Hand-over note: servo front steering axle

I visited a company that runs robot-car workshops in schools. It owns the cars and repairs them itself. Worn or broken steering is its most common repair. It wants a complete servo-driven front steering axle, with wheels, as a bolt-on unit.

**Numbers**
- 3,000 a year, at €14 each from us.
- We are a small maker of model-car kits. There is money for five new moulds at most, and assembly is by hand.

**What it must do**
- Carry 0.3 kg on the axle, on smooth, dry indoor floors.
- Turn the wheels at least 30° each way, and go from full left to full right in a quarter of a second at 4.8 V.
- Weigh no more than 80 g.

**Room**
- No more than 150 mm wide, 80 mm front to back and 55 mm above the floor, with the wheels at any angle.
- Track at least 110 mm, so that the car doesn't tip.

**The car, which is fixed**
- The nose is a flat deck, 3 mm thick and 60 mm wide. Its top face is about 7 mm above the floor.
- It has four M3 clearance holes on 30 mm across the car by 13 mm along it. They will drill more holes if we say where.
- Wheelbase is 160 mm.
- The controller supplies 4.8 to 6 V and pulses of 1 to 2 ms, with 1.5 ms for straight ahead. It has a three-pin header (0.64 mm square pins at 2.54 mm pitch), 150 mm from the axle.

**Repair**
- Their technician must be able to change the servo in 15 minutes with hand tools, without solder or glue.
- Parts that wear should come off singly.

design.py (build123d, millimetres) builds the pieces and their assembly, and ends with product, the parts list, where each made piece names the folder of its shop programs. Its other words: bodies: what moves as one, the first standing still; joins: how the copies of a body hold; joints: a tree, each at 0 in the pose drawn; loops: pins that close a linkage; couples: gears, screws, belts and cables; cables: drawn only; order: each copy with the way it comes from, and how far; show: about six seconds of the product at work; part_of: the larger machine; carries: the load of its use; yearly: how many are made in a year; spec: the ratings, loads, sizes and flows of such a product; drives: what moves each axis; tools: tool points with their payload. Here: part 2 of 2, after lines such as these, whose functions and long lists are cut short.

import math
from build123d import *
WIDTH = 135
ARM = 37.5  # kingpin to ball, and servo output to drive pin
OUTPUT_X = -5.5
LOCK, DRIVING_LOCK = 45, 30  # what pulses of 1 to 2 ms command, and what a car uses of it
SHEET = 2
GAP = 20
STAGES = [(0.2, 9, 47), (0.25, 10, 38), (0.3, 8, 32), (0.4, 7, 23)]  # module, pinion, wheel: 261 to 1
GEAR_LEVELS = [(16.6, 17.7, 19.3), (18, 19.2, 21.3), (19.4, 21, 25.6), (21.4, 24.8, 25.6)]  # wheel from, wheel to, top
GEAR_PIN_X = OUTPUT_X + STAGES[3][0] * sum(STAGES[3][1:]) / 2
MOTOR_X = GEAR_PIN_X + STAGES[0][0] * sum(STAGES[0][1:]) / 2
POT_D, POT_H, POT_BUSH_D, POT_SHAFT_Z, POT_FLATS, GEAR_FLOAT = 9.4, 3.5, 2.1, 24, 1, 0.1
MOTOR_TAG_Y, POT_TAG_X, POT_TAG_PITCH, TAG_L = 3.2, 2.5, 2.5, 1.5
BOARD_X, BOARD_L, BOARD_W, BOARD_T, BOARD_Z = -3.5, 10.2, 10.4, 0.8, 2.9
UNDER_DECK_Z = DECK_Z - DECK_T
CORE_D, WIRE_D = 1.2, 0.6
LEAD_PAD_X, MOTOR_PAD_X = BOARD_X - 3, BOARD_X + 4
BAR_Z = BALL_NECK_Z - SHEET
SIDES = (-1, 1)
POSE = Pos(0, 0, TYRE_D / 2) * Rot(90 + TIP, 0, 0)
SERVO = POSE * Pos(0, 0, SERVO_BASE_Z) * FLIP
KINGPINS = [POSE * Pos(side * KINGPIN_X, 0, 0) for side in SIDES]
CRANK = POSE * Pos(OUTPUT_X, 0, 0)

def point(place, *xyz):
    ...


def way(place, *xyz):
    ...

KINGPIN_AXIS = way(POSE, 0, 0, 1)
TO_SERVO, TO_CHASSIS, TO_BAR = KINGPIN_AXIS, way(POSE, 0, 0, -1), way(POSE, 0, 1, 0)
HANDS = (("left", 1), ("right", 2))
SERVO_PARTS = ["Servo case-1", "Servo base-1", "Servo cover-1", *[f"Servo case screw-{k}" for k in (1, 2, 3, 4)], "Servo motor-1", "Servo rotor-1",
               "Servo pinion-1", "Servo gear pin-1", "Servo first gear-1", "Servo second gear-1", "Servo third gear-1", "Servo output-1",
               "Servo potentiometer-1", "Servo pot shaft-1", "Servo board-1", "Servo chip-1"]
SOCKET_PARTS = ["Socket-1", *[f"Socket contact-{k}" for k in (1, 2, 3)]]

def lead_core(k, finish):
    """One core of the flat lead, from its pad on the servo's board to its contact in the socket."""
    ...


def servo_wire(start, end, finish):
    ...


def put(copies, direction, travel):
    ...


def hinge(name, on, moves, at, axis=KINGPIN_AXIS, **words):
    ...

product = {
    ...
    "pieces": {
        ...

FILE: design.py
        "Retainer": {"bought": "push-on axle sleeve for 2 mm shafts, 1.9 x 5.4 x 3.2", "finish": "white plastic", "material": "LDPE", "grams": 0.06},
        # Tightened to 0.04 N m only, which is 100 N and 27 MPa on the acrylic; bought with a nylon locking patch
        "Standoff screw": {"bought": "ISO7045 M2x8", "finish": "blackened steel"},
        "Kingpin screw": {"bought": "TAPPING 2.6x8", "finish": "blackened steel"},  # tightened to 0.1 N m on the knuckle's spigot, clear of the plate
        "Ball bolt": {"bought": "ISO7045 M2.5x12", "finish": "blackened steel"},
        "Lock nut": {"bought": "ISO10511 M2.5", "finish": "blackened steel"},  # on the ball bolts and the axles
        "Set screw": {"bought": "ISO4026 M2x2", "finish": "blackened steel"},  # bought with a nylon locking patch
    },
    "bodies": {
        "beam": ["Servo plate-1", "Chassis plate-1"],
        "crank": ["Servo output-1", "Servo pot shaft-1", "Horn-1", "Lever-1", "Horn screw-1", "Horn screw-2", "Drive pin-1", "Retainer-1"],
        "tie bar": ["Tie bar-1", *[f"{piece}-{k}" for piece in ("Ball", "Ball bolt", "Lock nut") for k in (1, 2)]],
        **{f"{hand} knuckle": [f"Knuckle-{k}", f"Kingpin screw-{k}", f"Kingpin screw-{k + 2}", f"Stud-{k}", f"Ball link-{k}"] for hand, k in HANDS},
        **{f"{hand} wheel": [*[f"{piece}-{k}" for piece in ("Axle", "Rim", "Tyre", "Collar", "Set screw")], f"Lock nut-{k + 2}"] for hand, k in HANDS},
        "third gear": ["Servo third gear-1"],
        "second gear": ["Servo second gear-1"],
        "first gear": ["Servo first gear-1"],
        "rotor": ["Servo rotor-1", "Servo pinion-1"],
    },
    "joins": [
        *[[f"Tyre-{k}", f"Rim-{k}", "press"] for k in (1, 2)],  # stretched on
        ["Retainer-1", "Drive pin-1", "press"],
        ["Retainer-1", "Drive pin-1", "snap"],
    ],
    "joints": [
        hinge("steer", "beam", "crank", point(CRANK, 0, 0, 0), range=[-LOCK, LOCK], lifted=True),
        # Drive pin and kingpins don't turn all round: the tie bar holds them to the servo's angle
        hinge("drive pin", "crank", "tie bar", point(CRANK, 0, ARM, BAR_Z)),
        *[hinge(f"{hand} kingpin", "beam", f"{hand} knuckle", point(KINGPINS[k - 1], 0, 0, 0)) for hand, k in HANDS],
        *[hinge(f"{hand} wheel", f"{hand} knuckle", f"{hand} wheel", point(KINGPINS[k - 1], 0, 0, 0), [1, 0, 0]) for hand, k in HANDS],
        hinge("third gear", "beam", "third gear", point(SERVO, GEAR_PIN_X, 0, GEAR_LEVELS[2][1])),
        hinge("second gear", "beam", "second gear", point(SERVO, OUTPUT_X, 0, GEAR_LEVELS[1][1])),
        hinge("first gear", "beam", "first gear", point(SERVO, GEAR_PIN_X, 0, GEAR_LEVELS[0][1])),
        hinge("rotor", "beam", "rotor", point(SERVO, MOTOR_X, 0, UNDER_DECK_Z)),
    ],
    # Each ball is snapped into its link's eye, and swivels there.
    "loops": [{"between": ["tie bar", f"{hand} knuckle"], "type": "ball", "at": point(KINGPINS[k - 1], 0, ARM, 0), "axis": KINGPIN_AXIS} for hand, k in HANDS],
    "couples": [
        {"follows": "third gear", "drive": "steer", "ratio": -STAGES[3][2] / STAGES[3][1], "between": ["Servo third gear-1", "Servo output-1"]},
        {"follows": "second gear", "drive": "third gear", "ratio": -STAGES[2][2] / STAGES[2][1], "between": ["Servo second gear-1", "Servo third gear-1"]},
        {"follows": "first gear", "drive": "second gear", "ratio": -STAGES[1][2] / STAGES[1][1], "between": ["Servo first gear-1", "Servo second gear-1"]},
        {"follows": "rotor", "drive": "first gear", "ratio": -STAGES[0][2] / STAGES[0][1], "between": ["Servo pinion-1", "Servo first gear-1"]},
    ],
    "drives": [{"joint": "steer", "by": ["Servo case-1", "Servo output-1"], "rated": 0.04, "peak": 0.13, "speed": 500, "brake": False}],
    "tools": [{"on": "Chassis plate-1", "at": point(POSE, 0, 0, -GAP / 2 - SHEET), "payload_kg": 0.3}],
    "carries": [{"on": ["Chassis plate-1"], "newtons": 3}],
    # One rail: 4.8 to 6 V from the car's receiver or controller, 0.7 A with the motor stalled, through the 3 A socket and the 26 AWG lead.
    # Brown is ground, red supply, orange the 1 to 2 ms pulse; all three end on the servo's board.
    # Motor: the bridge in the board's chip, by two wires. Potentiometer (5 k): the chip's feedback input, by three wires.
    # There is no brake, fan, other sensor or stop button: the car's switch cuts the supply.
    "cables": [
        lead_core(-1, "#6b2f28 plastic"), lead_core(0, "#d8261c plastic"), lead_core(1, "#f58a1f plastic"),
        *[servo_wire((MOTOR_PAD_X, side * MOTOR_TAG_Y, BOARD_Z - WIRE_D / 2), (MOTOR_X - 0.6, side * MOTOR_TAG_Y, BOARD_Z - WIRE_D / 2), "#d8261c plastic") for side in SIDES],
        *[servo_wire((OUTPUT_X + POT_TAG_X, k * POT_TAG_PITCH, BOARD_Z + BOARD_T), (OUTPUT_X + POT_TAG_X, k * POT_TAG_PITCH, UNDER_DECK_Z - POT_H - TAG_L), "#d8261c plastic") for k in (-1, 0, 1)],
    ],
    "spec": {
        "grams": 61,
        "size": [WIDTH, None, None],
        "volts": 4.8,
        "work": [{"drive": "steer", "by": "motor", "out": f"{hand} kingpin", "travel": 2 * LOCK, "newtons": 20, "rated": 40} for hand, _ in HANDS],  # N mm of tyre scrub
    },
    "order": [
        {"put": ["Servo plate-1"]},
        put(SERVO_PARTS, TO_SERVO, 25),
        put(SOCKET_PARTS, [0, 0, 1], 10),  # it comes crimped on the servo's lead
        put(["Standoff-1", "Standoff-2"], TO_CHASSIS, 15),
        put(["Standoff screw-1", "Standoff screw-2"], TO_SERVO, 25),
        {"group": "crank", "steps": [{"put": ["Horn-1"]}, put(["Lever-1"], TO_CHASSIS, 10), put(["Horn screw-2"], TO_CHASSIS, 12)]},
        put(["@crank"], TO_CHASSIS, 20),
        put(["Horn screw-1"], TO_CHASSIS, 20),
        *[step for hand, k in HANDS for step in (
            {"group": f"{hand} link", "steps": [{"put": [f"Ball link-{k}"]}, put([f"Ball-{k}"], TO_SERVO, 8), put([f"Stud-{k}"], way(POSE, 0, -1, 0), 12)]},
            {"group": f"{hand} arm", "steps": [{"put": [f"Knuckle-{k}"]}, put([f"@{hand} link"], TO_BAR, 10)]},
            put([f"@{hand} arm"], TO_CHASSIS, 20),
            put([f"Kingpin screw-{k}"], TO_SERVO, 12))],
        put(["Chassis plate-1"], TO_CHASSIS, 15),
        put(["Standoff screw-3", "Standoff screw-4", "Kingpin screw-3", "Kingpin screw-4"], TO_CHASSIS, 12),
        *[step for (hand, k), side in zip(HANDS, SIDES) for step in (
            {"group": f"{hand} wheel", "steps": [{"put": [f"Rim-{k}"]}, put([f"Tyre-{k}"], [side, 0, 0], 15), put([f"Axle-{k}"], [-side, 0, 0], 15),
                                                put([f"Lock nut-{k + 2}"], [side, 0, 0], 10)]},
            put([f"@{hand} wheel"], [side, 0, 0], 35),
            {"put": [f"Collar-{k}"], "path": [[-side * 11, 0, 0], way(POSE, 0, 20, 0)]},
            put([f"Set screw-{k}"], way(POSE, 0, -1, 0), 15))],
        put(["Tie bar-1"], TO_CHASSIS, 15),
        put(["Ball bolt-1", "Ball bolt-2"], TO_SERVO, 15),
        put(["Lock nut-1", "Lock nut-2"], TO_CHASSIS, 10),
        put(["Drive pin-1"], TO_CHASSIS, 15),
        put(["Retainer-1"], TO_SERVO, 12),
    ],
    "show": [
        {"move": {"steer": DRIVING_LOCK, "left wheel": 240, "right wheel": 240}, "seconds": 1.5},
        {"move": {"steer": -DRIVING_LOCK, "left wheel": 720, "right wheel": 720}, "seconds": 3},
        {"move": {"steer": 0, "left wheel": 960, "right wheel": 960}, "seconds": 1.5},
    ],
}
